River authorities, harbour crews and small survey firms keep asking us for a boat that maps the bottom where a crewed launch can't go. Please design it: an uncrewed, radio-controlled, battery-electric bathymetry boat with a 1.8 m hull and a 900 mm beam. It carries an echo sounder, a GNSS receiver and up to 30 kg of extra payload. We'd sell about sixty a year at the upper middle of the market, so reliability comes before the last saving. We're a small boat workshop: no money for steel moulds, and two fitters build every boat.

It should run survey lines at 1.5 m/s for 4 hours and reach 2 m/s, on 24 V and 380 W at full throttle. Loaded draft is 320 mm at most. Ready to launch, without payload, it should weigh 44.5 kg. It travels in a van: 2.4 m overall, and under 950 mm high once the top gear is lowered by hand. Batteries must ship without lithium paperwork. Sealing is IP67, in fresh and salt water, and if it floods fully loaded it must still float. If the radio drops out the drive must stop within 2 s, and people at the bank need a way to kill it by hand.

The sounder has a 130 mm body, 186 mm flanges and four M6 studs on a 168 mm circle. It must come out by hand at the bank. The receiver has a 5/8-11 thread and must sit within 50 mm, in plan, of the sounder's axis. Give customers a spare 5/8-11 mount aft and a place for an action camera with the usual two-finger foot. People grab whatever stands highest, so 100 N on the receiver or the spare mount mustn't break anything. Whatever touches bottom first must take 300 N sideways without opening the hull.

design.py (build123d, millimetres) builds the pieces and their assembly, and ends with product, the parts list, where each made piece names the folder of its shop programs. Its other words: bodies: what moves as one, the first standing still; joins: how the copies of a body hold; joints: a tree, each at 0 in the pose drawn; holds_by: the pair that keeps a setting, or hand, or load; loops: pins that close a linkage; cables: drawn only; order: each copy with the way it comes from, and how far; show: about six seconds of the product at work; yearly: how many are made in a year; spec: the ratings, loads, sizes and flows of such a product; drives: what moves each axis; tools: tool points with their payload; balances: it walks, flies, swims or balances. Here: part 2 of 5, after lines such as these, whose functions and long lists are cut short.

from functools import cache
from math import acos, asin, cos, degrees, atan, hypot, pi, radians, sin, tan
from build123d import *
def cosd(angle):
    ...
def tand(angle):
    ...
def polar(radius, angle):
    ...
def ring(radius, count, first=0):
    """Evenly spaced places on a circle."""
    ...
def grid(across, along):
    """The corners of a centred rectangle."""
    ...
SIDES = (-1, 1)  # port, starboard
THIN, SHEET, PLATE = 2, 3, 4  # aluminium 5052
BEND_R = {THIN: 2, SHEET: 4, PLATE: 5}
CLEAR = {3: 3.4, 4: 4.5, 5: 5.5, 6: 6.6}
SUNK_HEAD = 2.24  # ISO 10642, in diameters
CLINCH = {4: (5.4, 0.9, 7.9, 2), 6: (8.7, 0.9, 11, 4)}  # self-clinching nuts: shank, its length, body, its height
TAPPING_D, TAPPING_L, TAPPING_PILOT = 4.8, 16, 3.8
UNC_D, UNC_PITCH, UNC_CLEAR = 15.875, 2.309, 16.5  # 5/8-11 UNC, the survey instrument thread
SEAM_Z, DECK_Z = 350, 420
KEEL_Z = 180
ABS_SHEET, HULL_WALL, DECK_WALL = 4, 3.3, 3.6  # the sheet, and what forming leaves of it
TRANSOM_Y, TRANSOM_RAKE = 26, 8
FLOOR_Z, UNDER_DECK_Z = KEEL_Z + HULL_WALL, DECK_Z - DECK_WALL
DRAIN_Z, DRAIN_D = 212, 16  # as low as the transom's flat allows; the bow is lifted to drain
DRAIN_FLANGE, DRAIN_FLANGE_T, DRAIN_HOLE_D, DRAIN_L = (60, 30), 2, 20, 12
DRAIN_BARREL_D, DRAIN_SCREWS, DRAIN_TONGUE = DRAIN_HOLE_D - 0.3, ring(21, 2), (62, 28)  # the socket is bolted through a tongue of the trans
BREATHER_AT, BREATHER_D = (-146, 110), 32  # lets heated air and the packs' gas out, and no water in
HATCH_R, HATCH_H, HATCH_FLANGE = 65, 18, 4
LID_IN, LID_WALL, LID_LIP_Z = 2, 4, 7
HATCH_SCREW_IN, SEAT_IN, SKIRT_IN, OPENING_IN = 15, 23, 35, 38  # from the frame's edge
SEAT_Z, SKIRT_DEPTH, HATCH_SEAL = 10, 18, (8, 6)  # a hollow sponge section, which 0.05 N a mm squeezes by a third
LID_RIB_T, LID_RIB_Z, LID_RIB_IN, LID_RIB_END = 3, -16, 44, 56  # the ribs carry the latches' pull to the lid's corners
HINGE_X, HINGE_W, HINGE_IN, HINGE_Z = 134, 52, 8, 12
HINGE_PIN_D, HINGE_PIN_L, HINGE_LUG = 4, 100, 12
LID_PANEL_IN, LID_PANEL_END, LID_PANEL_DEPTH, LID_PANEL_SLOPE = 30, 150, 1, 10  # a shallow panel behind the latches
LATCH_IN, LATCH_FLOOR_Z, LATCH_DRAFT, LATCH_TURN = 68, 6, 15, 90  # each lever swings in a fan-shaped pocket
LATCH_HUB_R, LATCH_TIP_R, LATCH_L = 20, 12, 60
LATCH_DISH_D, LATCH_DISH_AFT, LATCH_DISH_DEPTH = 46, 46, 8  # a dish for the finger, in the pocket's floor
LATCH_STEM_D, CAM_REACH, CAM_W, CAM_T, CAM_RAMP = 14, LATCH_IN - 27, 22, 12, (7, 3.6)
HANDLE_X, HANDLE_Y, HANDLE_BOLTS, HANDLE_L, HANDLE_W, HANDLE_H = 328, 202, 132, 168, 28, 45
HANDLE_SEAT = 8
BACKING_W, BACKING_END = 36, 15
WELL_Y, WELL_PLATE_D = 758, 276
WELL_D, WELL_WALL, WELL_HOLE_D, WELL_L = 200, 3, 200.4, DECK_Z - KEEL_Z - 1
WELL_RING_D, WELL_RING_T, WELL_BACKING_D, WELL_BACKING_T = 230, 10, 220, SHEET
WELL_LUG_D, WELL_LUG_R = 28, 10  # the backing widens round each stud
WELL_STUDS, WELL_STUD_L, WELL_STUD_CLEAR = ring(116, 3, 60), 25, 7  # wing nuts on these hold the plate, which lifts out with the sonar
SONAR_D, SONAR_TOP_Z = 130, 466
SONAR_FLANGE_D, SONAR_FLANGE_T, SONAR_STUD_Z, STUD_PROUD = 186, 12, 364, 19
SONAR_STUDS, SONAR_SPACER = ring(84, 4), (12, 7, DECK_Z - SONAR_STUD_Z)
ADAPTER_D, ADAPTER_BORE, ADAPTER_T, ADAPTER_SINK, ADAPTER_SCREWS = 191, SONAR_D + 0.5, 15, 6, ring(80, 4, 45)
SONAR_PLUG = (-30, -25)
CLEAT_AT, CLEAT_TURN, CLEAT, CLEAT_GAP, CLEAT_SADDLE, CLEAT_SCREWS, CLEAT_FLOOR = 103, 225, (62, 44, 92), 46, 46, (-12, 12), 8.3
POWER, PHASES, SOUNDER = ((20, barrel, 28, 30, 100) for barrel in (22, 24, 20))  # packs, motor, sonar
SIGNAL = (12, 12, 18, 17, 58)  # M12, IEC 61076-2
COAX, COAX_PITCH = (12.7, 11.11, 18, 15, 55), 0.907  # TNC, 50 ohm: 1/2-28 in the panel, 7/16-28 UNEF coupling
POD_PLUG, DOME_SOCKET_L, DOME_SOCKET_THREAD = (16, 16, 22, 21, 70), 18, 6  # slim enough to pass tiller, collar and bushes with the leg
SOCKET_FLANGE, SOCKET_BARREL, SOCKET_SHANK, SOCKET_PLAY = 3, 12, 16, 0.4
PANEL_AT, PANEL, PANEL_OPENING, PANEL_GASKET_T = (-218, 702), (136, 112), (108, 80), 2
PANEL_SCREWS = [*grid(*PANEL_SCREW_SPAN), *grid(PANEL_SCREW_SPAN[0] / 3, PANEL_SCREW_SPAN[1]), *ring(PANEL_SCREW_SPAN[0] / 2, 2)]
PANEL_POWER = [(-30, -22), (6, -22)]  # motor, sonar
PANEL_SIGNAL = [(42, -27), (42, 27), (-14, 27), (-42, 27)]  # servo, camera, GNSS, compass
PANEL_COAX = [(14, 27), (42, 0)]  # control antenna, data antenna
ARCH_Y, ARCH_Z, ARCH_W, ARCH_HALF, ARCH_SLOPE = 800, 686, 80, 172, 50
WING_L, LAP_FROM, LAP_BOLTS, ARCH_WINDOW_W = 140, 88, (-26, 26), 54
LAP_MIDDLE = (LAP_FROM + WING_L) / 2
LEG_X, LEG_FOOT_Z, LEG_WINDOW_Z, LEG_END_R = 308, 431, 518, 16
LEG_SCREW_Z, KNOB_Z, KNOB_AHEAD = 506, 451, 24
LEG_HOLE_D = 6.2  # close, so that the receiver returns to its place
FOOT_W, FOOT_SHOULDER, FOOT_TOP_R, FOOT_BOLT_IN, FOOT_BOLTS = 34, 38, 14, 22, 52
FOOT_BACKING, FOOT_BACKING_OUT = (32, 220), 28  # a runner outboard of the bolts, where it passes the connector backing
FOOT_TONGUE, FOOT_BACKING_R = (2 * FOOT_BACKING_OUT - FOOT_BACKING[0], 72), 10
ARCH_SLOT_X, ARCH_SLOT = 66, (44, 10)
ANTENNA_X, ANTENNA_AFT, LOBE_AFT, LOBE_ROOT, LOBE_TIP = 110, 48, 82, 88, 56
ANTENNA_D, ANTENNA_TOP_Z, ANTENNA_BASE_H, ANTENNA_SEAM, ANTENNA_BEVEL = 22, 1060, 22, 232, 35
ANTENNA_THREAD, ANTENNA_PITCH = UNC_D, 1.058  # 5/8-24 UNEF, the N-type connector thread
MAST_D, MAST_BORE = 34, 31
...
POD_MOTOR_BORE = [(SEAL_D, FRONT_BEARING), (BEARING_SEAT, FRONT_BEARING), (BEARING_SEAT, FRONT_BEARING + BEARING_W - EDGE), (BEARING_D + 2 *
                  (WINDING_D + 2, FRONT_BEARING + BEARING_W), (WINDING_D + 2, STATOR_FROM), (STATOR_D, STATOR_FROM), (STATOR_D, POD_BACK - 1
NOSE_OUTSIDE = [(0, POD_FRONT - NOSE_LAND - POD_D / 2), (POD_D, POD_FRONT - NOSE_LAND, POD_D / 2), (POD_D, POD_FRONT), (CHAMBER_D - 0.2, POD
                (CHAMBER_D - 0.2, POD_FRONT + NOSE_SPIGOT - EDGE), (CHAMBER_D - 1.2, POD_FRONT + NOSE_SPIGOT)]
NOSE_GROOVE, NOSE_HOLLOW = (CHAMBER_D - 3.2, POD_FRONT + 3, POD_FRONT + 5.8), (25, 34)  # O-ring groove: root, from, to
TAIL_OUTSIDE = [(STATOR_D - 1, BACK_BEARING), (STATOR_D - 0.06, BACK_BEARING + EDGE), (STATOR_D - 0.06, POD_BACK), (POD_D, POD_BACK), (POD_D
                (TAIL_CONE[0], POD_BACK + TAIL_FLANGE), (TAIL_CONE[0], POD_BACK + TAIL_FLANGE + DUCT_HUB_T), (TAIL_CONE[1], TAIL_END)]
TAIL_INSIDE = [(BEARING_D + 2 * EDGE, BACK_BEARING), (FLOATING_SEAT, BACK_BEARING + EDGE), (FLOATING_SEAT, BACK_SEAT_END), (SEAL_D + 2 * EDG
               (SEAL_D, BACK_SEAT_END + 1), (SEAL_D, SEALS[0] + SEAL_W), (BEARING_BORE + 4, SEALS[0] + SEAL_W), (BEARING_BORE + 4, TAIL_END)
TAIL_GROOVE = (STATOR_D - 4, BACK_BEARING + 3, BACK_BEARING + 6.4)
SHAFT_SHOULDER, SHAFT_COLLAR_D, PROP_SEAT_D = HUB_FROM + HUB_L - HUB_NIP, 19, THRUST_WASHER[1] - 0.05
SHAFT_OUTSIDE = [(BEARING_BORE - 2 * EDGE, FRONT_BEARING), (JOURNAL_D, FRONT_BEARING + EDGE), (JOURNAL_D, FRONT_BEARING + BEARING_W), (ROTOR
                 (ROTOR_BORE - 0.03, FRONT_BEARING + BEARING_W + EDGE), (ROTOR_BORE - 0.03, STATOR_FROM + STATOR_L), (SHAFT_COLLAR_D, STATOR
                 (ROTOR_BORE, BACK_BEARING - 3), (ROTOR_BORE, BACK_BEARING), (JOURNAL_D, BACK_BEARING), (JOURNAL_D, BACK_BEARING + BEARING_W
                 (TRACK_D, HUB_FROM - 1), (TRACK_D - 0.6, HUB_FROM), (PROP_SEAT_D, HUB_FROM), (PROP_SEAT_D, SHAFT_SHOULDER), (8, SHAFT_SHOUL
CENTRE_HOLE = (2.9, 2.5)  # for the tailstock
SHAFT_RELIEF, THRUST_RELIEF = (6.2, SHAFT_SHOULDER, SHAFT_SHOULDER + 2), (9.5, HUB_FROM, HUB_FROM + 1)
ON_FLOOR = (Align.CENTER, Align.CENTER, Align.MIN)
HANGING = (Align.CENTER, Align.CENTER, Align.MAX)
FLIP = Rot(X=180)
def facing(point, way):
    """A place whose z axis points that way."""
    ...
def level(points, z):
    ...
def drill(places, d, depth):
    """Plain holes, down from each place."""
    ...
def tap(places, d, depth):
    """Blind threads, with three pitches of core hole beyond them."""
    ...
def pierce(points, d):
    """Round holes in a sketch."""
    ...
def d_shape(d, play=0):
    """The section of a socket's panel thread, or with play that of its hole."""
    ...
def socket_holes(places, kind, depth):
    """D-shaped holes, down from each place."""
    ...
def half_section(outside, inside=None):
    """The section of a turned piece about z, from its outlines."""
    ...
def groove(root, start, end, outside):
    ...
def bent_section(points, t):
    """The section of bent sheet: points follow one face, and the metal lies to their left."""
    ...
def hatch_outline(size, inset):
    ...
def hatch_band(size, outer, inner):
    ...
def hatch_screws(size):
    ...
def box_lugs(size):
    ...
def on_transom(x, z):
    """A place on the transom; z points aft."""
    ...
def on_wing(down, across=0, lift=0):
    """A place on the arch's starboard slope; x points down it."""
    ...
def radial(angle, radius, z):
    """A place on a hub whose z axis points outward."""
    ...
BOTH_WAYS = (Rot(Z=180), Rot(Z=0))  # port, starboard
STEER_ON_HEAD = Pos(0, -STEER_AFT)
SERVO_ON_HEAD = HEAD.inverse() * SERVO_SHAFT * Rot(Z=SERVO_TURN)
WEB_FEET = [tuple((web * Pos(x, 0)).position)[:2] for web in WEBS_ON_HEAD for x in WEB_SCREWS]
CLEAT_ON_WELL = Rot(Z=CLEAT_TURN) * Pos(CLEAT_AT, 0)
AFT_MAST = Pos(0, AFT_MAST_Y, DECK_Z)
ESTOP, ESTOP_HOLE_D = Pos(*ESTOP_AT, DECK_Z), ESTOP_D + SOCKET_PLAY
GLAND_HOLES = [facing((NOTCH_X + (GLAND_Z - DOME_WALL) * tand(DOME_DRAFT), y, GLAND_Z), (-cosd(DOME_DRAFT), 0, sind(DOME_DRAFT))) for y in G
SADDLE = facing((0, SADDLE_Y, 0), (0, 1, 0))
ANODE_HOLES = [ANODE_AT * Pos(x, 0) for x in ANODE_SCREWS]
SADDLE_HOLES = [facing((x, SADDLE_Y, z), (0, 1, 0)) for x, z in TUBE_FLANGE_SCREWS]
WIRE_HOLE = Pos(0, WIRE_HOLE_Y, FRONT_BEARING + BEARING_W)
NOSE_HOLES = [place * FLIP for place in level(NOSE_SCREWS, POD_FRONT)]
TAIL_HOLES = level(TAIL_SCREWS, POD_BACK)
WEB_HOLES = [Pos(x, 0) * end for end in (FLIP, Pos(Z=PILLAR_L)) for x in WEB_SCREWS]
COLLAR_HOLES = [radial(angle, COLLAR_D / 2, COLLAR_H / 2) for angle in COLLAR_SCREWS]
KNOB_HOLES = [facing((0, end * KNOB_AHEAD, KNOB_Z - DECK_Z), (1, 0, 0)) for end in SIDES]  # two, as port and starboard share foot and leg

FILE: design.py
def make_starboard_knee():
    """Ties the transom's bolts to floor and deck, and carries the aft mast; it has the hull's y and z, and its inner face at x = 0."""
    bend, top = BEND_R[THIN] + THIN, UNDER_DECK_Z - PLATE
    on_doubler = Pos(Z=-HULL_WALL - SHEET)
    seats = [[Vector(0, y, FLOOR_Z) for y in KNEE_FOOT_Y],
             [Vector(0, AFT_MAST_Y - end * MAST_BACKING[1] / 2, top) for end in SIDES],
             [(on_transom(0, z) * on_doubler).position for z in (BRACKET_HIGH_Z, BRACKET_LOW_Z)]]
    planes = [Plane(start, x_dir=(1, 0, 0), z_dir=start - end) for start, end in seats]
    corners = [end + plane.y_dir * (bend + 1) for seat, plane in zip(seats, planes) for end in seat]
    with BuildPart() as knee:
        with BuildSketch(Plane.YZ):
            Polygon(*[(corner.Y, corner.Z) for corner in corners], align=None)
            pierce(KNEE_WINDOWS, KNEE_WINDOW_D)
        extrude(amount=THIN)
        for (start, end), plane in zip(seats, planes):
            extrude(plane * bent_section([(0, bend + 1), (0, 0), (bend + KNEE_FLANGE, 0)], THIN), (end - start).length, dir=end - start)
        drill([on_transom(TRANSOM_BOLT_X - KNEE_X, z) * on_doubler for z in TRANSOM_BOLT_Z], CLEAR[6], THIN)
    return knee.part


def make_port_knee():
    return mirror(make_starboard_knee(), Plane.YZ)


def make_handle_backing():
    with BuildPart() as backing:
        with BuildSketch():
            RectangleRounded(BACKING_W, HANDLE_BOLTS + 2 * BACKING_END, 8)
            pierce([(0, end * HANDLE_BOLTS / 2) for end in SIDES], CLEAR[6])
        extrude(amount=SHEET)
    return backing.part


def make_foot_backing():
    """Spreads the arch's fore-and-aft moment along the side deck; x points outboard from the bolts."""
    with BuildPart() as backing:
        with BuildSketch() as outline:
            Rectangle(*FOOT_TONGUE)
            with Locations((FOOT_BACKING_OUT, 0)):
                Rectangle(*FOOT_BACKING)
            fillet(outline.vertices(), FOOT_BACKING_R)
            pierce([(0, end * FOOT_BOLTS / 2) for end in SIDES], CLEAR[6])
        extrude(amount=PLATE)
    return backing.part


def bearer_holes(length):
    return [Pos(side * (length / 2 - BEARER_END), 0, BEARER) for side in SIDES]


def bearer(length):
    with BuildPart() as bar:
        Box(length, BEARER_W, BEARER, align=ON_FLOOR)
        drill(bearer_holes(length), TAPPING_PILOT, TAPPING_L + 1)
    return bar.part


def make_aft_bearer():
    return bearer(AFT_BEARER_L)


def make_fore_bearer():
    return bearer(FORE_BEARER_L)


def channel(width, lip, t):
    return bent_section([(-width / 2, lip), (-width / 2, 0), (width / 2, 0), (width / 2, lip)], t)


TRAY_SCREWS = grid(AFT_BEARER_L - 2 * BEARER_END, AFT_BEARERS_Y[1] - AFT_BEARERS_Y[0])
CRADLE_SCREWS = grid(FORE_BEARER_L - 2 * BEARER_END, FORE_BEARERS_Y[1] - FORE_BEARERS_Y[0])
BOX_SCREWS = [(centre + x, y) for size, centre in ((CONTROL_BOX, CONTROL_X), (COMMS_BOX, COMMS_X)) for x, y in box_lugs(size)]


def make_equipment_tray():
    with BuildPart() as tray:
        extrude(Plane.XZ * channel(TRAY[0], TRAY_LIP, THIN), TRAY[1] / 2, both=True)
        with BuildSketch():
            for centre, *size in TRAY_WINDOWS:
                with Locations((centre, 0)):
                    RectangleRounded(*size, 15)
        extrude(amount=THIN, mode=Mode.SUBTRACT)
        drill(level(TRAY_SCREWS, THIN), CLEAR[5], THIN)
        drill(level(BOX_SCREWS, THIN), CLINCH[4][0], THIN)
    return tray.part


def make_heat_plate():
    """Leads the speed controller's heat out of the sealed box, into the tray."""
    with BuildPart() as plate:
        with BuildSketch():
            RectangleRounded(*HEAT_PLATE, 4)
        extrude(amount=PLATE)
        with BuildSketch():
            RectangleRounded(*HEAT_BOSS, 4)
        extrude(amount=HEAT_PAD_GAP - BOX_WALL)
        drill(level(ESC_SCREWS, PLATE), CLEAR[3], PLATE)
    return plate.part


def make_isolator_gasket():
    """Under the control box's lid, round the isolator's neck and both its screws."""
    with BuildPart() as gasket:
        with BuildSketch():
            SlotOverall(*ISOLATOR_FLANGE)
            pierce([(0, 0)], ISOLATOR_NECK_D)
            pierce([(x, 0) for x in ISOLATOR_SCREWS], CLEAR[4])
        extrude(amount=ISOLATOR_GASKET_T)
    return gasket.part


def make_battery_cradle():
    corner = 2 * (THIN + BEND_R[THIN] + 2)
    with BuildPart() as cradle:
        extrude(Plane.XZ * channel(CRADLE[0], CRADLE_H, THIN), (CRADLE[1] - corner) / 2, both=True)
        extrude(Plane.YZ * channel(CRADLE[1], CRADLE_H, THIN), (CRADLE[0] - corner) / 2, both=True)
        drill(level(CRADLE_SCREWS, THIN), CLEAR[5], THIN)
        drill([Pos(Z=THIN)], 110, THIN)  # drains and airs the packs
    return cradle.part


def make_battery_pad():
    with BuildPart() as pad:
        with BuildSketch():
            RectangleRounded(CRADLE[0] - 14, CRADLE[1] - 14, 6)
            pierce(CRADLE_SCREWS, 14)
            pierce([(0, 0)], 50)
        extrude(amount=PAD_T)
    return pad.part


def make_battery_liner():
    with BuildPart() as liner:
        with BuildSketch():
            RectangleRounded(*(side - 2 * THIN for side in CRADLE), 3)
            Rectangle(*(side - 2 * (THIN + LINER_W) for side in CRADLE), mode=Mode.SUBTRACT)
        extrude(amount=LINER_H)
    return liner.part


# ================================================================ sonar well
def tube(d, bore, length):
    with BuildPart() as piece:
        with BuildSketch():
            Circle(d / 2)
            pierce([(0, 0)], bore)
        extrude(amount=length)
    return piece.part


def make_well_tube():
    with BuildPart() as pipe:
        revolve(half_section(WELL_OUTSIDE, WELL_INSIDE))
    return pipe.part


def make_well_ring():
    return tube(WELL_RING_D, WELL_HOLE_D, WELL_RING_T)


def make_well_backing():
    with BuildPart() as backing:
        with BuildSketch() as outline:
            Circle(WELL_BACKING_D / 2)
            with Locations(*WELL_STUDS):
                Circle(WELL_LUG_D / 2)
            fillet(outline.vertices().filter_by(lambda v: abs(v.Y) > 1 and hypot(v.X, v.Y) < WELL_BACKING_D / 2 + 1), WELL_LUG_R)
            pierce([(0, 0)], WELL_HOLE_D)
            pierce(WELL_STUDS, 6)
        extrude(amount=WELL_BACKING_T)
    return backing.part


def make_well_plate():
    with BuildPart() as plate:
        with BuildSketch():
            Circle(WELL_PLATE_D / 2)
            pierce([(0, 0)], SONAR_D + 1)
            pierce(WELL_STUDS, WELL_STUD_CLEAR)
            pierce(SONAR_STUDS, CLEAR[6])
            pierce([CLEAT_ON_WELL * Pos(x, 0) for x in CLEAT_SCREWS], 4)
        extrude(amount=PLATE)
    return plate.part


def make_sonar_spacer():
    return tube(*SONAR_SPACER)


def make_sonar_adapter():
    """Fills the well round the sonar's face, flush with the keel."""
    with BuildPart() as adapter:
        with BuildSketch():
            Circle(ADAPTER_D / 2)
            pierce([(0, 0)], ADAPTER_BORE)
            pierce(ADAPTER_SCREWS, CLEAR[5])
        extrude(amount=ADAPTER_T)
        drill(level(ADAPTER_SCREWS, ADAPTER_SINK), 10, ADAPTER_SINK)
    return adapter.part


def make_cable_cleat():
    """A saddle for the coil of spare sonar cable; its window is the grip that lifts plate and sonar."""
    with BuildPart() as cleat:
        Box(*CLEAT, align=ON_FLOOR)
        fillet(cleat.edges().filter_by(Axis.Z), 4)
        with BuildSketch(Plane.XZ):
            with Locations((0, CLEAT_SADDLE + CLEAT[2] / 2)):
                RectangleRounded(CLEAT_GAP, CLEAT[2], 8)
            with Locations((0, (CLEAT_SADDLE + CLEAT_FLOOR - 5) / 2)):
                RectangleRounded(CLEAT_GAP, CLEAT_SADDLE - CLEAT_FLOOR - 5, 4)
        extrude(amount=CLEAT[1], both=True, mode=Mode.SUBTRACT)
        drill([Pos(x, 0, CLEAT_FLOOR) for x in CLEAT_SCREWS], CLEAR[4], CLEAT_FLOOR)
        drill([Pos(x, 0, CLEAT_SADDLE) for x in CLEAT_SCREWS], 9, 10)  # for the key
    return cleat.part


def make_connector_plate():
    with BuildPart() as plate:
        with BuildSketch():
            RectangleRounded(*PANEL, 8)
            pierce(PANEL_SCREWS, CLEAR[4])
        extrude(amount=SHEET)
        for points, kind in ((PANEL_POWER, POWER), (PANEL_SIGNAL, SIGNAL), (PANEL_COAX, COAX)):
            socket_holes(level(points, SHEET), kind, SHEET)
    return plate.part


def panel_frame(hole_d, thickness):
    with BuildPart() as frame:
        with BuildSketch():
            RectangleRounded(*PANEL, 8)
            RectangleRounded(*PANEL_OPENING, 10, mode=Mode.SUBTRACT)
            pierce(PANEL_SCREWS, hole_d)
        extrude(amount=thickness)
    return frame.part


def make_connector_gasket():
    return panel_frame(CLEAR[4], PANEL_GASKET_T)


def make_connector_backing():
    """A tapped frame under the deck, which presses it onto the gasket all round."""
    return panel_frame(4, PLATE)


# ================================================================ arch and masts
def make_arch_top():
    tip = on_wing(WING_L).position
    with BuildPart() as top:
        extrude(Plane.XZ * bent_section([(tip.X, tip.Z), (ARCH_HALF, 0), (-ARCH_HALF, 0), (-tip.X, tip.Z)], PLATE), ARCH_W / 2, both=True)
        with BuildSketch() as lobes:
            with Locations(*[(side * ANTENNA_X, -ARCH_W / 2) for side in SIDES]):
                Polygon((-LOBE_ROOT / 2, 0), (-LOBE_TIP / 2, ARCH_W / 2 - LOBE_AFT), (LOBE_TIP / 2, ARCH_W / 2 - LOBE_AFT), (LOBE_ROOT / 2, 0), align=None)
            fillet(lobes.vertices().group_by(Axis.Y)[0], 12)
        extrude(amount=-PLATE)
        with BuildSketch(*[way * on_wing((20 + LAP_FROM - 6) / 2) for way in BOTH_WAYS]):
            RectangleRounded(LAP_FROM - 26, ARCH_WINDOW_W, 6)
        extrude(amount=-PLATE, mode=Mode.SUBTRACT)
        with BuildSketch():
            with Locations(*[(side * ARCH_SLOT_X, 0) for side in SIDES]):
                SlotOverall(*ARCH_SLOT, rotation=90)
        extrude(amount=-PLATE, mode=Mode.SUBTRACT)
        drill([way * on_wing(LAP_MIDDLE, y) for way in BOTH_WAYS for y in LAP_BOLTS], CLEAR[5], PLATE)
        drill([Pos(), *[Pos(side * ANTENNA_X, -ANTENNA_AFT) for side in SIDES]], UNC_CLEAR, PLATE)
        drill([Pos(x, 0) for x in FORE_FLANGE_SCREWS] + [Pos(CAMERA_X, y) for y in MOUNT_SCREWS], CLEAR[4], PLATE)
        drill([Pos(*COMPASS_AT)], CLEAR[6], PLATE)
    return top.part


def make_arch_leg():
    """A ladder's side that laps the wing of the arch; it has the arch's origin."""
    head = on_wing(LAP_FROM, 0, PLATE).position
    knee_z = head.Z - (LEG_X - head.X) * tand(ARCH_SLOPE)
    outside = Plane.YZ.offset(LEG_X)
    with BuildPart() as leg:
        extrude(Plane.XZ * bent_section([(LEG_X, LEG_FOOT_Z - ARCH_Z), (LEG_X, knee_z), (head.X, head.Z)], PLATE), ARCH_W / 2, both=True)
        with BuildSketch(on_wing(WING_L + 8, 0, PLATE)):
            RectangleRounded(58, ARCH_WINDOW_W, 6, align=(Align.MIN, Align.CENTER))
        with BuildSketch(outside):
            with Locations((0, LEG_WINDOW_Z - ARCH_Z)):
                RectangleRounded(ARCH_WINDOW_W, 60, 6, align=(Align.CENTER, Align.MIN))
        extrude(amount=-3 * PLATE, mode=Mode.SUBTRACT)
        drill([on_wing(LAP_MIDDLE, y, PLATE) for y in LAP_BOLTS], CLEAR[5], PLATE)
        drill([radial(0, LEG_X, LEG_SCREW_Z - ARCH_Z), *[Pos(LEG_X, 0, DECK_Z - ARCH_Z) * hole for hole in KNOB_HOLES]], LEG_HOLE_D, PLATE)
        fillet(leg.edges().filter_by(Axis.X).group_by(Axis.Z)[0], LEG_END_R)
    return leg.part


def make_arch_foot():
    pivot, half = LEG_SCREW_Z - DECK_Z, ARCH_W / 2
    lean = atan(half / (pivot - FOOT_SHOULDER)) - asin(FOOT_TOP_R / hypot(half, pivot - FOOT_SHOULDER))
    apex = pivot + FOOT_TOP_R / sin(lean)
    with BuildPart() as foot:
        extrude(Plane.XZ * bent_section([(-FOOT_W, 0), (0, 0), (0, apex)], SHEET), half, both=True)
        with BuildSketch(Plane.YZ) as cheek:
            Polygon((-half, 0), (half, 0), (half, FOOT_SHOULDER), (0, apex), (-half, FOOT_SHOULDER), align=None)
            fillet(cheek.vertices().sort_by(Axis.Y)[-1], FOOT_TOP_R)
        extrude(amount=-FOOT_W, mode=Mode.INTERSECT)
        fillet(foot.edges().filter_by(Axis.Z).group_by(Axis.X)[0], 6)
        drill([Pos(-FOOT_BOLT_IN, end * FOOT_BOLTS / 2, SHEET) for end in SIDES], CLEAR[6], SHEET)
        drill([radial(0, 0, pivot)], LEG_HOLE_D, SHEET)
        drill(KNOB_HOLES, CLINCH[6][0], SHEET)
    return foot.part


FORE_MAST_L = RECEIVER_Z - ARCH_Z - PLATE - 2 * MAST_COLLAR
AFT_MAST_L = AFT_MAST_TOP_Z - DECK_Z - PLATE - 2 * MAST_COLLAR


def make_fore_mast():
    return tube(MAST_D, MAST_BORE, FORE_MAST_L)


def make_aft_mast():
    return tube(MAST_D, MAST_BORE, AFT_MAST_L)


def make_mast_socket():
    """Ends a mast in a 5/8-11 UNC thread, which is blind to keep rain out of the hull."""
    with BuildPart() as socket:
        revolve(half_section(SOCKET_OUTSIDE))
        drill([FLIP], UNC_D, SOCKET_THREAD)
        drill([FLIP], *SOCKET_CORE)
    return socket.part


def make_mast_stud():
    """The 5/8-11 UNC stud for the GNSS receiver."""
    with BuildPart() as stud:
        revolve(half_section(STUD_OUTSIDE))
        groove(*STUD_RELIEF, UNC_D)
        drill([Pos(Z=MAST_COLLAR + MAST_SPIGOT)], *STUD_HOLLOW)
    return stud.part


def make_fore_mast_flange():
    with BuildPart() as flange:
        with BuildSketch():
            SlotOverall(*FORE_FLANGE)
            pierce([(0, 0)], UNC_CLEAR)
            pierce([(x, 0) for x in FORE_FLANGE_SCREWS], CLEAR[4])
        extrude(amount=PLATE)
    return flange.part


def make_mast_disc():
    return tube(AFT_FLANGE_D, UNC_CLEAR, PLATE)


def make_mast_backing():
    """Spreads the aft mast's load under the deck."""
    with BuildPart() as backing:
        with BuildSketch():
            RectangleRounded(*MAST_BACKING, 20)
            pierce([(0, 0)], UNC_CLEAR)
            pierce([AFT_MAST.inverse() * ESTOP], ESTOP_HOLE_D)
        extrude(amount=PLATE)
    return backing.part


def fingers(places, pivot_z, root_z):
    """The round-ended fingers of an action-camera mount, on an M5 pivot along x."""
    with BuildSketch(*[Plane.YZ.offset(x) for x in places], mode=Mode.PRIVATE) as outline:
        with Locations((0, pivot_z)):
            Circle(FINGER_R)
        with Locations((0, (pivot_z + root_z) / 2)):
            Rectangle(2 * FINGER_R, abs(pivot_z - root_z))
        pierce([(0, pivot_z)], CLEAR[5])
    extrude(outline.sketch, FINGER_T / 2, both=True)


FINGER_PITCH = (FINGER_T + FINGER_GAP)
MOUNT_HALF = FINGER_PITCH + FINGER_T / 2
CAMERA_NUT_SEAT = radial(180, MOUNT_HALF, CAMERA_PIVOT)


def make_camera_mount():
    with BuildPart() as mount:
        with BuildSketch():
            RectangleRounded(*MOUNT_BASE[:2], 6)
            pierce([(0, y) for y in MOUNT_SCREWS], CLEAR[4])
        extrude(amount=MOUNT_BASE[2])
        with Locations((0, 0, MOUNT_BASE[2])):
            Box(MOUNT_BASE[0] - 4, 2 * FINGER_R + 4, CAMERA_PIVOT - FINGER_R - 2 - MOUNT_BASE[2], align=ON_FLOOR)
        fingers((-FINGER_PITCH, 0, FINGER_PITCH), CAMERA_PIVOT, MOUNT_BASE[2])
        with BuildSketch(CAMERA_NUT_SEAT):
            Circle(FINGER_R - 0.5)
            RegularPolygon((CAMERA_NUT[0] - CAMERA_NUT_GRIP) / 2, 6, major_radius=False, mode=Mode.SUBTRACT)
        extrude(amount=CAMERA_NUT[1])
    return mount.part


# ================================================================ steering head
def make_starboard_bracket():
    """A gusset that carries the transom plate; it has the hull's y and z, and its inner face at x = 0."""
    top, bend = TRANSOM_PLATE_Z - SHEET, BEND_R[PLATE] + PLATE
    low, high = (on_transom(0, z) for z in (BRACKET_LOW_Z, BRACKET_HIGH_Z))
    toe, heel = ((place * Pos(Z=bend)).position for place in (low, high))
    with BuildPart() as bracket:
        with BuildSketch(Plane.YZ) as web:
            Polygon((BRACKET_AFT_Y, top - bend), (BRACKET_AFT_Y, top - 30), (toe.Y - 24, toe.Z - 24 * tand(TRANSOM_RAKE)), (toe.Y, toe.Z), (heel.Y, heel.Z),
                    (BRACKET_RAIL_Y, heel.Z - (heel.Y - BRACKET_RAIL_Y) * tand(TRANSOM_RAKE)), (BRACKET_RAIL_Y, top - bend), align=None)
            fillet(web.vertices().sort_by_distance((BRACKET_RAIL_Y, heel.Z))[0], 5)
            pierce([(-62, 318)], 56)
            pierce([(-128, 338)], 32)
        extrude(amount=PLATE)
        shelf = bent_section([(PLATE, top - bend - 1), (PLATE, top), (PLATE - bend - BRACKET_TOP_W, top)], PLATE)
        extrude(Plane.XZ.offset(-BRACKET_AFT_Y) * shelf, BRACKET_RAIL_Y - BRACKET_AFT_Y, dir=(0, 1, 0))
        foot = bent_section([(0, bend + 1), (0, 0), (bend + BRACKET_FOOT_W, 0)], PLATE)
        extrude(low * (Plane.XZ * foot), (high.position - low.position).length, dir=high.position - low.position)
        drill([Pos(HEAD_BOLT_X - BRACKET_X, HEAD_Y + y, top) for y in HEAD_BOLT_Y], CLEAR[6], PLATE)
        drill([on_transom(TRANSOM_BOLT_X - BRACKET_X, z) * Pos(Z=PLATE) for z in TRANSOM_BOLT_Z], CLEAR[6], PLATE)
    return bracket.part


def make_port_bracket():
    return mirror(make_starboard_bracket(), Plane.YZ)


def make_transom_plate():
    """Its origin lies under the head's centre."""
    with BuildPart() as plate:
        with BuildSketch() as outline:
            with Locations((0, TRANSOM_PLATE_Y - HEAD_Y)):
                Rectangle(*TRANSOM_PLATE)
            fillet(outline.vertices().group_by(Axis.Y)[-1], 6)
            fillet(outline.vertices().group_by(Axis.Y)[0], TRANSOM_PLATE_R)
            pierce([STEER_ON_HEAD], HOUSING_SPIGOT_D + 2)
            for centre, d in TRANSOM_WINDOWS:
                pierce([centre], d)
            pierce(HEAD_BOLTS, CLEAR[6])
        extrude(amount=SHEET)
    return plate.part


def make_disc_spacer():
    with BuildPart() as spacer:
        revolve(half_section(SPACER_OUTSIDE))
        Hole(CLEAR[6] / 2)
    return spacer.part

def make_base_disc():
    with BuildPart() as disc:
        with BuildSketch():
            Circle(HEAD_D / 2)
            pierce([STEER_ON_HEAD], HOUSING_SPIGOT_D + 0.4)
            pierce([STEER_ON_HEAD * Pos(x, y) for x, y in HOUSING_SCREWS] + level(HEAD_BOLTS, 0), CLEAR[6])
            pierce(PILLARS + WEB_FEET, CLEAR[5])
            for centre, d in BASE_WINDOWS:
                pierce([centre], d)
        extrude(amount=PLATE)
    return disc.part


def make_pillar():
    with BuildPart() as pillar:
        revolve(half_section(PILLAR_OUTSIDE))
        tap([FLIP, Pos(Z=PILLAR_L)], 5, PILLAR_THREAD)
    return pillar.part


def make_head_web():
    with BuildPart() as web:
        Box(*WEB, PILLAR_L, align=ON_FLOOR)
        drill([radial(90, WEB[1] / 2, PILLAR_L / 2)], WEB_WINDOW_D, WEB[1])
        tap(WEB_HOLES, 5, PILLAR_THREAD)
    return web.part


def make_head_plate():
    with BuildPart() as plate:
        with BuildSketch():
            Circle(HEAD_D / 2)
            pierce([STEER_ON_HEAD], UPPER_BARREL_D + 0.4)
            pierce([STEER_ON_HEAD * Pos(x, y) for x, y in UPPER_SCREWS] + level(DOME_SCREWS, 0), 4)
            pierce([STEER_ON_HEAD * Pos(x, y) for x, y in STOPS], CLEAR[6])
            for centre, d in HEAD_WINDOWS:
                pierce([centre], d)
            pierce([SERVO_ON_HEAD], SERVO_BOSS_D + 0.4)
            pierce([SERVO_ON_HEAD * Pos(SERVO_LEAD, 0)], SIGNAL[3] + 2)  # passes the servo's plug
            pierce([SERVO_ON_HEAD * Pos(x, y) for x, y in SERVO_SCREWS] + level(PILLARS + WEB_FEET, 0), CLEAR[5])
        extrude(amount=PLATE)
    return plate.part


def make_lower_housing():
    with BuildPart() as housing:
        with BuildSketch():
            RectangleRounded(HOUSING_W, HOUSING_W, HOUSING_R)
            pierce(HOUSING_SCREWS, CLEAR[6])
        extrude(amount=HOUSING_T)
        Cylinder(HOUSING_RING_D / 2, HOUSING_RING_H, align=ON_FLOOR)
        Cylinder(HOUSING_SPIGOT_D / 2, HOUSING_SPIGOT_L, align=HANGING)
        drill([Pos(Z=HOUSING_RING_H)], HOUSING_DISH_D, HOUSING_RING_H - HOUSING_DISH_Z)
        drill(level(RING_DIMPLES, HOUSING_RING_H), *RING_DIMPLE)
        revolve(half_section([(BUSH_D, -HOUSING_SPIGOT_L), *chamfered_bore(BUSH_D, 0, HOUSING_DISH_Z)[2:]]), mode=Mode.SUBTRACT)
    return housing.part


def make_upper_housing():
    with BuildPart() as housing:
        revolve(half_section(UPPER_OUTSIDE, UPPER_INSIDE))
        drill(level(UPPER_SCREWS, UPPER_SEAT), CLEAR[4], UPPER_FLANGE_T)
    return housing.part


def make_bush():
    with BuildPart() as bush:
        revolve(half_section(BUSH_OUTSIDE, BUSH_INSIDE))
    return bush.part


def make_collar():
    """Runs between the flanges of both bushes, and so carries the leg."""
    with BuildPart() as collar:
        revolve(half_section(COLLAR_OUTSIDE, COLLAR_INSIDE))
        drill(COLLAR_HOLES, 6, COLLAR_D / 2)
    return collar.part


def arm_outline(hub_d):
    with BuildSketch(mode=Mode.PRIVATE) as outline:
        Circle(hub_d / 2)
        with Locations((CRANK / 2, 0)):
            SlotCenterToCenter(CRANK, ARM_W)
        RectangleRounded(hub_d / 2 + EAR, ARM_W, 2, align=(Align.MAX, Align.CENTER))
        fillet(outline.vertices().filter_by(lambda v: abs(v.X) < hub_d / 2 and abs(abs(v.Y) - ARM_W / 2) < 0.01), 6)
    return outline.face()


def pinch_bolt(hub_d):
    return facing((-(hub_d + EAR) / 2, ARM_W / 2, ARM_T / 2), (0, 1, 0))


def set_screw(angle, radius):
    return radial(angle, radius, ARM_T / 2)


def crank_arm(hub_d, bore, screw, screw_angle):
    """A set screw clocks the arm on its shaft's flat, and the split clamp carries the torque."""
    with BuildPart() as arm:
        extrude(arm_outline(hub_d), ARM_T)
        revolve(half_section(chamfered_bore(bore, 0, ARM_T)), mode=Mode.SUBTRACT)
        Box(hub_d / 2 + EAR, SLIT, ARM_T, align=(Align.MAX, Align.CENTER, Align.MIN), mode=Mode.SUBTRACT)
        drill([Pos(CRANK, 0, ARM_T)], 5, ARM_T)
        drill([set_screw(screw_angle, hub_d / 2)], screw, hub_d / 2)
        drill([pinch_bolt(hub_d)], CLEAR[5], ARM_W)
    return arm.part


def make_tiller():
    return crank_arm(*TILLER_HUB)


def make_servo_horn():
    return crank_arm(*HORN_HUB)


def make_link():
    with BuildPart() as link:
        with BuildSketch():
            with Locations((LINK_L / 2, 0)):
                SlotCenterToCenter(LINK_L, LINK_W)
            pierce([(0, 0), (LINK_L, 0)], LINK_PIN_D)
        extrude(amount=PLATE)
    return link.part


@cache
def dome_form(inset):
    """The dome's body with its rim, so far inside its skin; a notch is left out for the cables."""
    draw = inset * (1 / cosd(DOME_DRAFT) - tand(DOME_DRAFT))
    rim_z = DOME_WALL - inset
    with BuildPart(mode=Mode.PRIVATE) as form:
        with BuildSketch(Plane.XY.offset(rim_z)) as foot:
            Circle(DOME_D / 2 - draw)
            with Locations((NOTCH_X + draw, NOTCH_Y - draw)):
                Rectangle(DOME_D, DOME_D, align=(Align.MAX, Align.MIN), mode=Mode.SUBTRACT)
            fillet(foot.vertices().sort_by_distance((NOTCH_X, NOTCH_Y))[0], NOTCH_R / 2 + draw)
            fillet(foot.vertices().filter_by(lambda v: v.X < 0 and hypot(v.X, v.Y) > DOME_D / 2 - 10), NOTCH_R + 4 - draw)
        extrude(amount=DOME_H - DOME_WALL, taper=DOME_DRAFT)
        fillet(form.faces().sort_by(Axis.Z)[-1].edges(), DOME_ROUND - inset)
        with Locations((0, 0, rim_z)):
            Cylinder(DOME_RIM_D / 2 + 10 * inset, DOME_WALL + 4 * inset, align=HANGING)
        fillet(form.faces().filter_by(Plane.XY).sort_by(Axis.Z)[1].inner_wires()[0].edges(), DOME_FLARE + inset)
    return form.part


def make_dome():
    with BuildPart() as dome:
        add(dome_form(0))
        add(dome_form(DOME_WALL), mode=Mode.SUBTRACT)
        drill(level(DOME_SCREWS, DOME_WALL), CLEAR[4], DOME_WALL)
        drill([place * Pos(Z=1) for place in GLAND_HOLES], GLAND_D + 0.5, 3 * DOME_WALL)
    return dome.part


# ================================================================ leg and pod
def make_steering_tube():
    with BuildPart() as leg:
        with BuildLine() as path:
            FilletPolyline(*TUBE_PATH, radius=TUBE_BEND_R)
        with BuildSketch(Pos(0, POD_LEAD)):
            Circle(TUBE_D / 2)
            pierce([(0, 0)], TUBE_D - 2 * TUBE_WALL)
        sweep(path=path.wire())
        chamfer([edge for end in leg.faces().filter_by(Plane.XY) for edge in end.outer_wire().edges()], EDGE)
        with Locations((TUBE_D / 2 - TUBE_FLAT, 0, TUBE_L)):
            Box(TUBE_D, TUBE_D, TUBE_FLAT_L, align=(Align.MIN, Align.CENTER, Align.MAX), mode=Mode.SUBTRACT)  # for the tiller's set screw
        with Locations((TUBE_D / 2 - TUBE_FLAT, POD_LEAD, 0)):
            Box(TUBE_D, TUBE_D, TUBE_SUNK, align=(Align.MIN, Align.CENTER, Align.MIN), mode=Mode.SUBTRACT)  # clocks and stops the flange
    return leg.part


def tube_flange_outline():
    with BuildSketch(mode=Mode.PRIVATE) as outline:
        RectangleRounded(*TUBE_FLANGE, 6)
        pierce([(0, 0)], TUBE_D + 0.3)
        with Locations((TUBE_D / 2 - TUBE_FLAT + 0.1, 0)):
            Rectangle(TUBE_WALL, TUBE_D, align=(Align.MIN, Align.CENTER))  # meets the tube's flat
        pierce(TUBE_FLANGE_SCREWS, CLEAR[5])
    return outline.face()


def make_tube_flange():
    with BuildPart() as plate:
        extrude(tube_flange_outline(), TUBE_FLANGE_T)
    return plate.part


SADDLE_L, SADDLE_THREAD, NOSE_THREAD, TAIL_THREAD = TUBE_FLANGE[1] + 1, 10.5, 9.5, 12.5


def make_pod_housing():
    with BuildPart() as housing:
        revolve(half_section(POD_OUTSIDE, POD_CHAMBER + POD_MOTOR_BORE))
        with Locations(*[way * Pos(0, SADDLE_Y) for way in BOTH_WAYS]):
            Box(POD_D, POD_D, SADDLE_L, align=(Align.CENTER, Align.MIN, Align.CENTER), mode=Mode.SUBTRACT)
        drill([SADDLE], CABLE_PORT_D, SADDLE_Y - CABLE_PORT_END)
        add(SADDLE * FLIP * tube(SADDLE_RING[0] + 2 * SADDLE_GROOVE[0], SADDLE_RING[0], SADDLE_GROOVE[1]), mode=Mode.SUBTRACT)
        drill([WIRE_HOLE], WIRE_HOLE_D, WIRE_HOLE_L)
        tap(SADDLE_HOLES, 5, SADDLE_THREAD)
        tap(ANODE_HOLES, 4, NOSE_THREAD)
        tap(NOSE_HOLES, 4, NOSE_THREAD)
        tap(TAIL_HOLES, 4, TAIL_THREAD)
    return housing.part


def make_nose_cap():
    with BuildPart() as cap:
        revolve(half_section(NOSE_OUTSIDE))
        groove(*NOSE_GROOVE, CHAMBER_D)
        drill([Pos(Z=POD_FRONT + NOSE_SPIGOT)], *NOSE_HOLLOW)
        drill(level(NOSE_SCREWS, POD_FRONT), CLEAR[4], NOSE_LAND)
        drill(level(NOSE_SCREWS, POD_FRONT - NOSE_LAND), 8, POD_D / 2)
    return cap.part


def make_tail_cap():
    with BuildPart() as cap:
        revolve(half_section(TAIL_OUTSIDE, TAIL_INSIDE))
        groove(*TAIL_GROOVE, STATOR_D)
        drill(level(TAIL_SCREWS, POD_BACK + TAIL_FLANGE), CLEAR[4], TAIL_FLANGE)
    return cap.part


KEY_AT = Location(Plane((0, ROTOR_BORE / 2 - KEY_DEPTH, STATOR_FROM + STATOR_L / 2), x_dir=(0, 0, 1), z_dir=(0, 1, 0)))
DRIVE_PIN = facing((0, DRIVE_PIN_L / 2, DRIVE_PIN_AT), (0, 1, 0))


def make_propeller_shaft():
    with BuildPart() as shaft:
        revolve(half_section(SHAFT_OUTSIDE))
        groove(*SHAFT_RELIEF, 8)
        groove(*THRUST_RELIEF, PROP_SEAT_D)
        with Locations((0, 0, SHAFT_END)):
            Cone(0, CENTRE_HOLE[0] / 2, CENTRE_HOLE[1], align=HANGING, mode=Mode.SUBTRACT)
        with BuildSketch(KEY_AT):
            SlotOverall(KEY_L, KEY_W)  # DIN 6885
        extrude(amount=KEY_W, mode=Mode.SUBTRACT)
        drill([DRIVE_PIN], DRIVE_PIN_D, DRIVE_PIN_L)
    return shaft.part


def make_propeller():
    with BuildPart(mode=Mode.PRIVATE) as blade:
        for radius, chord, thickness in BLADE:
            with BuildSketch(Plane.YZ.offset(radius)):
                with Locations((0, HUB_FROM + HUB_L / 2)):
                    Ellipse(chord / 2, thickness / 2, rotation=degrees(atan(PROP_PITCH / (2 * pi * radius))))
        loft()
    with BuildPart() as propeller:
        revolve(half_section([(HUB_D[0], HUB_FROM), (HUB_D[1], HUB_FROM + HUB_L)]))
        with PolarLocations(0, 3, 30):
            add(blade.part)
        Hole(THRUST_WASHER[1] / 2 + 0.1, depth=SHAFT_END)
        drill([Pos(Z=HUB_SEAT)], THRUST_WASHER[0] + 0.5, THRUST_WASHER[2])
        with Locations((0, 0, DRIVE_PIN_AT + DRIVE_PIN_D / 2 + DRIVE_PIN_PLAY)):
            Box(DRIVE_PIN_D + 0.2, DRIVE_PIN_L + 1, 10, align=HANGING, mode=Mode.SUBTRACT)
    return propeller.part


def make_duct():
    """A nozzle on four struts, whose hub is held by a steel sleeve round each of the tail cap's screws."""
    hub_from, end = POD_BACK + TAIL_FLANGE, DUCT_FROM + DUCT_L
    inner, outer = DUCT_BORE / 2, DUCT_D / 2
    with BuildPart() as duct:
        with BuildSketch(Plane.XZ):
            with BuildLine():
                lip = ThreePointArc((outer - 7, DUCT_FROM + 3), (outer - 3.5, DUCT_FROM), (outer, DUCT_FROM + 4))
                Polyline(lip @ 1, (inner + 3, end), (inner, end), (inner, DUCT_FROM + 22))
                TangentArc((inner, DUCT_FROM + 22), lip @ 0, tangent=(0, -1))
            make_face()
        revolve()
        with BuildSketch(Plane.XY.offset(hub_from)):
            Circle(POD_D / 2)
            with Locations(*TAIL_SCREWS):
                Circle(SLEEVE_BOSS_D / 2)
            pierce([(0, 0)], TAIL_CONE[0] + 0.6)
        extrude(amount=DUCT_HUB_T)
        with BuildSketch(*[Plane.XZ.rotated((0, 0, angle)) for angle in (0, 90, 180, 270)]):
            Polygon((30, hub_from + 1), (POD_D / 2, hub_from + 1), (outer - 4, DUCT_FROM + 2), (outer - 5, DUCT_FROM + 14), (30, hub_from + 14), align=None)
        extrude(amount=STRUT_T / 2, both=True)
        drill(level(TAIL_SCREWS, hub_from + DUCT_HUB_T), SLEEVE_D - SLEEVE_GRIP, DUCT_HUB_T)
    return duct.part


# ================================================================ circuit boards
def bare_board():
    with BuildPart() as board:
        with BuildSketch():
            Rectangle(*BOARD)
            pierce(BOARD_HOLES, BOARD_HOLE_D)
        extrude(amount=BOARD_T)
    return board.part


def make_control_board():
    return bare_board()


def make_comms_board():
    return bare_board()


# ================================================================ bought units
def make_hatch_frame(size):
    aft = HINGE_IN - size[1] / 2
    with BuildPart() as frame:
        extrude(hatch_band(size, 0, OPENING_IN), HATCH_FLANGE)
        fillet(frame.faces().sort_by(Axis.Z)[-1].outer_wire().edges(), 2)
        extrude(hatch_band(size, SEAT_IN, OPENING_IN), SEAT_Z)
        extrude(hatch_band(size, SKIRT_IN, OPENING_IN), -SKIRT_DEPTH)
        with BuildSketch(*[Plane.YZ.offset(side * HINGE_X) for side in SIDES]) as knuckle:
            with Locations((aft, 1)):
                Rectangle(12, HATCH_H - 1, align=(Align.CENTER, Align.MIN))
            fillet(knuckle.vertices().group_by(Axis.Y)[-1], 5)
            pierce([(aft, HINGE_Z)], HINGE_PIN_D - 0.08)
        extrude(amount=HINGE_W / 2, both=True)
        with Locations(*level(hatch_screws(size), HATCH_FLANGE)):
            CounterSinkHole(CLEAR[4] / 2, SUNK_HEAD * 2, HATCH_FLANGE, 90)
    return frame.part


def make_hatch_seal(size):
    """The hollow inside the section isn't drawn"""
    with BuildPart() as seal:
        extrude(hatch_band(size, SEAT_IN + 3, SEAT_IN + 3 + HATCH_SEAL[0]), HATCH_SEAL[1])
    return seal.part


def latch_places(size, latches):
    return [Pos(x, size[1] / 2 - LATCH_IN) for x in latches]


def lever_outline(first, last, grow=0):
    """What a latch's lever covers as it swings from the first angle to the last."""
    hub, tip, flank = LATCH_HUB_R + grow, LATCH_TIP_R + grow, degrees(acos((LATCH_HUB_R - LATCH_TIP_R) / LATCH_L))
    with BuildSketch(mode=Mode.PRIVATE) as outline:
        with BuildLine():
            edge = Line(polar(hub, first - flank), Vector(polar(LATCH_L, first)) + polar(tip, first - flank))
            for radius, turn in ((tip, flank), (LATCH_L + tip, last - first), (tip, flank)):
                edge = JernArc(edge @ 1, edge % 1, radius, turn) if turn else edge
            edge = Line(edge @ 1, polar(hub, last + flank))
            JernArc(edge @ 1, edge % 1, hub, 360 - 2 * flank - last + first)
        make_face()
    return outline.face()


def latch_pocket(grow):
    return lever_outline(-90 - LATCH_TURN / 2, -90 + LATCH_TURN / 2, grow)


def make_hatch_lid(size, latches):
    aft, pivots = HINGE_IN - size[1] / 2, latch_places(size, latches)
    dishes = [place * Pos(0, -LATCH_DISH_AFT, LATCH_FLOOR_Z) for place in pivots]
    with BuildPart() as lid:
        with BuildSketch(Plane.XY.offset(LID_LIP_Z)):
            hatch_outline(size, LID_IN)
        extrude(amount=HATCH_H - LID_LIP_Z)
        fillet(lid.faces().sort_by(Axis.Z)[-1].edges(), 5)
        with BuildSketch(Plane.XY.offset(LID_LIP_Z)):
            hatch_outline(size, LID_IN + LID_WALL)
            with Locations(*[(side * HINGE_X, aft) for side in SIDES]):
                Rectangle(HINGE_W + 2 * HINGE_LUG, 12, mode=Mode.SUBTRACT)
        extrude(amount=HATCH_H - LID_WALL - LID_LIP_Z, mode=Mode.SUBTRACT)
        with Locations(*[(side * HINGE_X, aft, HINGE_Z) for side in SIDES]):
            Box(HINGE_W + 1, 20, HATCH_H, mode=Mode.SUBTRACT)
        drill([facing((side * size[0] / 2, aft, HINGE_Z), (side, 0, 0)) for side in SIDES], HINGE_PIN_D + 0.2, size[0] / 2 - HINGE_X + HINGE_W / 2 + HINGE_LUG + 1)
        for place in pivots:
            extrude(place * Pos(Z=LATCH_FLOOR_Z - LID_WALL) * latch_pocket(LID_WALL + 1), HATCH_H - LATCH_FLOOR_Z)
        with Locations(*[place * Pos(Z=LATCH_FLOOR_Z) for place in pivots]):
            Cylinder(LATCH_STEM_D / 2 + 5, SKIRT_DEPTH + LATCH_FLOOR_Z - 0.1, align=HANGING)
        with Locations(*dishes):
            Cylinder(LATCH_DISH_D / 2 + LID_RIB_T, LATCH_DISH_DEPTH + LID_RIB_T, align=HANGING)
        with BuildSketch(Plane.XY.offset(LID_RIB_Z)):
            with Locations((0, size[1] / 2 - LID_RIB_IN)):
                Rectangle(size[0] - 2 * LID_RIB_END, LID_RIB_T)
                with Locations(*[(x, 0) for x in latches]):
                    Rectangle(LID_RIB_T, size[1] - LID_RIB_IN - LID_RIB_END, align=(Align.CENTER, Align.MAX))
        extrude(amount=HATCH_H - LID_WALL - LID_RIB_Z)
        for place in pivots:
            extrude(place * Pos(Z=LATCH_FLOOR_Z) * latch_pocket(0.2), HATCH_H - LATCH_FLOOR_Z, taper=-LATCH_DRAFT, mode=Mode.SUBTRACT)
        drill(dishes, LATCH_DISH_D, LATCH_DISH_DEPTH)
        fillet(lid.edges(Select.LAST).group_by(Axis.Z)[0], LATCH_DISH_DEPTH - 1)
        drill([place * Pos(Z=HATCH_H) for place in pivots], LATCH_STEM_D + 0.2, HATCH_H + SKIRT_DEPTH)
        with BuildSketch(Plane.XY.offset(HATCH_H)):
            with Locations((0, (LID_PANEL_IN - LID_PANEL_END) / 2)):
                RectangleRounded(size[0] - 2 * LID_PANEL_IN, size[1] - LID_PANEL_IN - LID_PANEL_END, HATCH_R - LID_PANEL_IN)
        extrude(amount=-LID_PANEL_DEPTH, taper=90 - LID_PANEL_SLOPE, mode=Mode.SUBTRACT)
    return lid.part


def make_latch():
    """A quarter-turn handle, whose ramped cam catches under the frame's skirt and draws the lid onto its seal."""
    locked = LATCH_TURN / 2 - 90
    with BuildPart() as latch:
        extrude(Pos(Z=LATCH_FLOOR_Z) * lever_outline(locked, locked), HATCH_H - LATCH_FLOOR_Z)
        fillet(latch.faces().sort_by(Axis.Z)[-1].edges(), 3)
        with Locations((0, 0, LATCH_FLOOR_Z)):
            Cylinder(LATCH_STEM_D / 2, LATCH_FLOOR_Z + SKIRT_DEPTH + CAM_T, align=HANGING)
        with BuildSketch(Plane.XY.offset(-SKIRT_DEPTH - CAM_RAMP[1])) as cam:
            with Locations((0, (CAM_REACH - CAM_W / 2) / 2)):
                SlotOverall(CAM_REACH + CAM_W / 2, CAM_W, rotation=90)
        extrude(amount=CAM_RAMP[1] - CAM_T)
        extrude(cam.sketch, CAM_RAMP[1], taper=degrees(atan(CAM_RAMP[0] / CAM_RAMP[1])))
    return latch.part


def make_handle():
    half, inner = HANDLE_L / 2, HANDLE_BOLTS / 2 - 12
    with BuildPart() as handle:
        with BuildSketch(Plane.YZ) as side:
            Polygon((-half, 0), (half, 0), (half - 6, HANDLE_H - 12), (inner - 14, HANDLE_H), (14 - inner, HANDLE_H), (6 - half, HANDLE_H - 12), align=None)
            fillet(side.vertices().group_by(Axis.Y)[-1], 80)
            fillet(side.vertices().filter_by(lambda v: abs(v.X) > half - 7 and v.Y > 1), 14)
            RectangleRounded(2 * inner, 2 * (HANDLE_H - 15), 16, mode=Mode.SUBTRACT)
        extrude(amount=HANDLE_W / 2, both=True)
        fillet([e for f in handle.faces().filter_by(Plane.YZ) for e in f.edges() if e.center().Z > 0.1], 3)
        drill([Pos(0, end * HANDLE_BOLTS / 2, HANDLE_H) for end in SIDES], 11.5, HANDLE_H - HANDLE_SEAT)
        drill([Pos(0, end * HANDLE_BOLTS / 2, HANDLE_SEAT) for end in SIDES], CLEAR[6], HANDLE_SEAT)
    return handle.part


def turned(outside, inside=None):
    with BuildPart() as piece:
        revolve(half_section(outside, inside))
    return piece.part


def stepped(*steps):
    """A round piece from (diameter, from, to) steps."""
    return turned([(d, z) for d, *ends in steps for z in ends])


def make_drain_socket():
    with BuildPart() as socket:
        with BuildSketch():
            SlotOverall(*DRAIN_FLANGE)
            pierce(DRAIN_SCREWS, CLEAR[4])
        extrude(amount=DRAIN_FLANGE_T)
        Cylinder(DRAIN_BARREL_D / 2, DRAIN_L - DRAIN_FLANGE_T, align=HANGING)
        Hole(DRAIN_D / 2)
    return socket.part


def make_drain_plug():
    with BuildPart() as plug:
        add(stepped((DRAIN_D, -DRAIN_L, 0), (26, 0, 4)))
        Box(20, 4, 14, align=ON_FLOOR)
    return plug.part


def make_buoyancy_block(size):
    with BuildPart() as block:
        Box(*size, align=ON_FLOOR)
    return block.part


def make_breather():
    with BuildPart() as breather:
        add(stepped((BREATHER_D, -12, 0), (40, 0, 14)))
        fillet(breather.faces().sort_by(Axis.Z)[-1].edges(), 3)
        drill([Pos(Z=8)], BREATHER_D - 8, 20)
        drill([radial(60 * k, 20, 5) for k in range(6)], 4, 10)  # the membrane behind these isn't drawn
    return breather.part


def make_dome_socket(kind):
    """Screws onto a gland from inside the dome, and ends the lead that comes in there."""
    with BuildPart() as socket:
        add(stepped((20, 0, DOME_SOCKET_L), (kind[1], DOME_SOCKET_L, DOME_SOCKET_L + SOCKET_BARREL)))
        hexagon(22, 0, DOME_SOCKET_THREAD)
        drill([FLIP], GLAND_D, DOME_SOCKET_THREAD)
    return socket.part


def make_socket(kind):
    thread, barrel, flange, _, _ = kind
    with BuildPart() as socket:
        add(stepped((flange, 0, SOCKET_FLANGE), (barrel, SOCKET_FLANGE, SOCKET_FLANGE + SOCKET_BARREL)))
        extrude(d_shape(thread), -SOCKET_SHANK)
    return socket.part


def make_plug(kind):
    """A keyed plug with its coupling ring and boot; it stands on the socket's flange."""
    _, barrel, _, d, length = kind
    with BuildPart() as plug:
        revolve(half_section([(d, 0), (d, 0.22 * length), (0.8 * d, 0.25 * length), (0.88 * d, 0.3 * length), (0.88 * d, 0.62 * length), (0.55 * d, 0.72 * length), (0.42 * d, length)]))
        drill([FLIP], barrel, SOCKET_BARREL)
    return plug.part


def make_sonar():
    """An echo sounder and current profiler whose face is flush with the keel."""
    face, shoulder = KEEL_Z + ADAPTER_T, SONAR_STUD_Z - SONAR_FLANGE_T
    with BuildPart() as sonar:
        add(stepped((SONAR_D, KEEL_Z, face), (SONAR_FLANGE_D, face, face + SONAR_FLANGE_T), (SONAR_D, face + SONAR_FLANGE_T, shoulder), (SONAR_FLANGE_D, shoulder, SONAR_STUD_Z), (SONAR_D, SONAR_STUD_Z, SONAR_TOP_Z)))
        fillet(sonar.faces().sort_by(Axis.Z)[-1].edges(), 6)
        with Locations(*level(SONAR_STUDS, SONAR_STUD_Z)):
            Cylinder(3, DECK_Z + PLATE + STUD_PROUD - SONAR_STUD_Z, align=ON_FLOOR)
        with Locations((*SONAR_PLUG, SONAR_TOP_Z)):
            Cylinder(SIGNAL[1] / 2, SOCKET_BARREL, align=ON_FLOOR)
        drill(level(ADAPTER_SCREWS, face + SONAR_FLANGE_T), 5, SONAR_FLANGE_T)
    return sonar.part


def make_receiver_body():
    with BuildPart() as body:
        revolve(half_section([(56, 0), (66, 4), (92, 36), (100, RECEIVER_UNDER), (144, RECEIVER_UNDER), (150, 58), (158, 88), (RECEIVER_D - 6, 122), (RECEIVER_D, RECEIVER_BAND), (RECEIVER_D, RECEIVER_SEAM)]))
        with Locations(*[radial(angle, 74, 102) for angle in (0, 45, 135, 180, 225, 315)]):
            Box(34, 34, 20, align=ON_FLOOR, mode=Mode.SUBTRACT)  # grip recesses
        for z, across, along in ((4, 36, 56), (76, 70, RECEIVER_D), (RECEIVER_SEAM, 70, RECEIVER_D + 2)):
            with BuildSketch(Plane.XY.offset(z)):
                RectangleRounded(across, along, 6)
        loft(ruled=True)  # battery and keypad panels, which run down into the foot
        with Locations(*[Pos(0, side * (RECEIVER_D / 2 + 1), RECEIVER_BAND) for side in SIDES]):
            Box(RECEIVER_D, 3, 1.5, mode=Mode.SUBTRACT)  # the bumper's seam
        with Locations((-RECEIVER_PLUG[0], -RECEIVER_PLUG[1], RECEIVER_UNDER)):
            Cylinder(7, 16, align=HANGING)  # a capped port
        with Locations((*RECEIVER_PLUG, RECEIVER_UNDER)):
            Cylinder(SIGNAL[1] / 2, SOCKET_BARREL, align=HANGING)
        with Locations((*RECEIVER_WHIP, RECEIVER_UNDER)):
            Cylinder(SMA_D / 2, SMA_L, align=HANGING)
        drill([FLIP], UNC_D, MAST_STUD_L + 2)
    return body.part


def make_receiver_radome():
    with BuildPart() as radome:
        revolve(half_section([(RECEIVER_D, RECEIVER_SEAM), (RECEIVER_D - 16, RECEIVER_H - 3), (RECEIVER_D - 60, RECEIVER_H)]))
        fillet(radome.edges().filter_by(GeomType.CIRCLE).sort_by(Axis.Z)[1], 5)
        with Locations((0, RADOME_RECESS[1] - RECEIVER_D / 2, RECEIVER_H)):
            Box(*RADOME_RECESS, align=HANGING, mode=Mode.SUBTRACT)
    return radome.part


def make_receiver_whip():
    with BuildPart() as whip:
        revolve(half_section([(5, -235), (6, -70), (14, -30), (14, 0)]))
        drill([Pos()], SMA_D, SMA_L)
    return whip.part

def make_antenna_socket():
    """An N-type bulkhead socket."""
    with BuildPart() as socket:
        add(stepped((8, -28, -14), (ANTENNA_THREAD, -14, 0), (19, 0, ANTENNA_BASE_H), (ANTENNA_THREAD, ANTENNA_BASE_H, ANTENNA_BASE_H + 10)))
        hexagon(22, 0, 4)
    return socket.part


def make_antenna():
    length, rod_r = ANTENNA_TOP_Z - ARCH_Z - ANTENNA_BASE_H, ANTENNA_D / 2 - 1
    with BuildPart() as antenna:
        Cylinder(rod_r, length + 1, align=ON_FLOOR)
        split(bisect_by=Plane(Pos(Z=length - rod_r * tand(ANTENNA_BEVEL)) * Rot(Y=ANTENNA_BEVEL)), keep=Keep.BOTTOM)
        fillet(antenna.faces().sort_by(Axis.Z)[-1].edges(), 2)
        groove(2 * rod_r - 1, ANTENNA_SEAM, ANTENNA_SEAM + 1.5, ANTENNA_D)
        Cylinder(ANTENNA_D / 2, 60, align=ON_FLOOR)
        drill([FLIP], ANTENNA_THREAD, 10)
    return antenna.part


def make_compass():
    with BuildPart() as compass:
        add(stepped((6, -12, 0), (COMPASS_D - 8, 0, 10), (COMPASS_D, 10, COMPASS_H)))
        fillet(compass.faces().sort_by(Axis.Z)[-1].edges(), 8)
        groove(COMPASS_D - 1, COMPASS_SEAM, COMPASS_SEAM + 1, COMPASS_D)
    return compass.part


def make_camera():
    """A cube camera in its waterproof case, looking forward; it has its mount's origin."""
    middle = CAMERA_UNDER + CAMERA[2] / 2
    with BuildPart() as camera:
        with Locations((0, 0, middle)):
            Box(*CAMERA)
        fillet(camera.edges().filter_by(Axis.Y), 10)
        with BuildSketch(Plane.XZ.offset(CAMERA[1] / 2)):
            with Locations((0, middle)):
                RectangleRounded(CAMERA[0] - 10, CAMERA[2] - 12, 8)
                RectangleRounded(CAMERA[0] - 26, CAMERA[2] - 28, 4, mode=Mode.SUBTRACT)
        extrude(amount=3)  # the back door's rim
        with Locations(facing((0, CAMERA[1] / 2, middle + 6), (0, 1, 0))):
            Cylinder(14, 7, align=ON_FLOOR)
        with Locations((-4, -6, CAMERA_UNDER + CAMERA[2])):
            Box(38, 30, 8, align=ON_FLOOR)  # the case's catch
        with Locations((CAMERA[0] / 2 + 2, 4 - CAMERA[1] / 2, middle)):
            Cylinder(4, 36)  # the back door's hinge
        fingers((-FINGER_PITCH / 2, FINGER_PITCH / 2), CAMERA_PIVOT, CAMERA_UNDER)
    return camera.part


def make_thumb_screw(d, length, neck, knob):
    with BuildPart() as screw:
        add(stepped((d, -length, 0), (2 * d, 0, neck), (knob, neck, neck + 8)))
        drill(level(ring(knob * 0.6, 5), neck + 8), knob * 0.4, 8)
    return screw.part


def make_servo_case():
    """Its origin lies on the shaft, in the mounting face."""
    with BuildPart() as case:
        with BuildSketch():
            with Locations((SERVO[0] / 2 - SERVO_SHAFT_IN, 0)):
                RectangleRounded(*SERVO[:2], 3)
        extrude(amount=-SERVO[2])
        Cylinder(SERVO_BOSS_D / 2, PLATE + 2, align=ON_FLOOR)
        with Locations((SERVO_LEAD, 0)):
            Cylinder(6, 14, align=ON_FLOOR)  # the lead's gland
        drill([Pos(Z=PLATE + 2)], SERVO_SHAFT_D + 0.05, 26)
        drill(level(SERVO_SCREWS, 0), 5, 10)
    return case.part
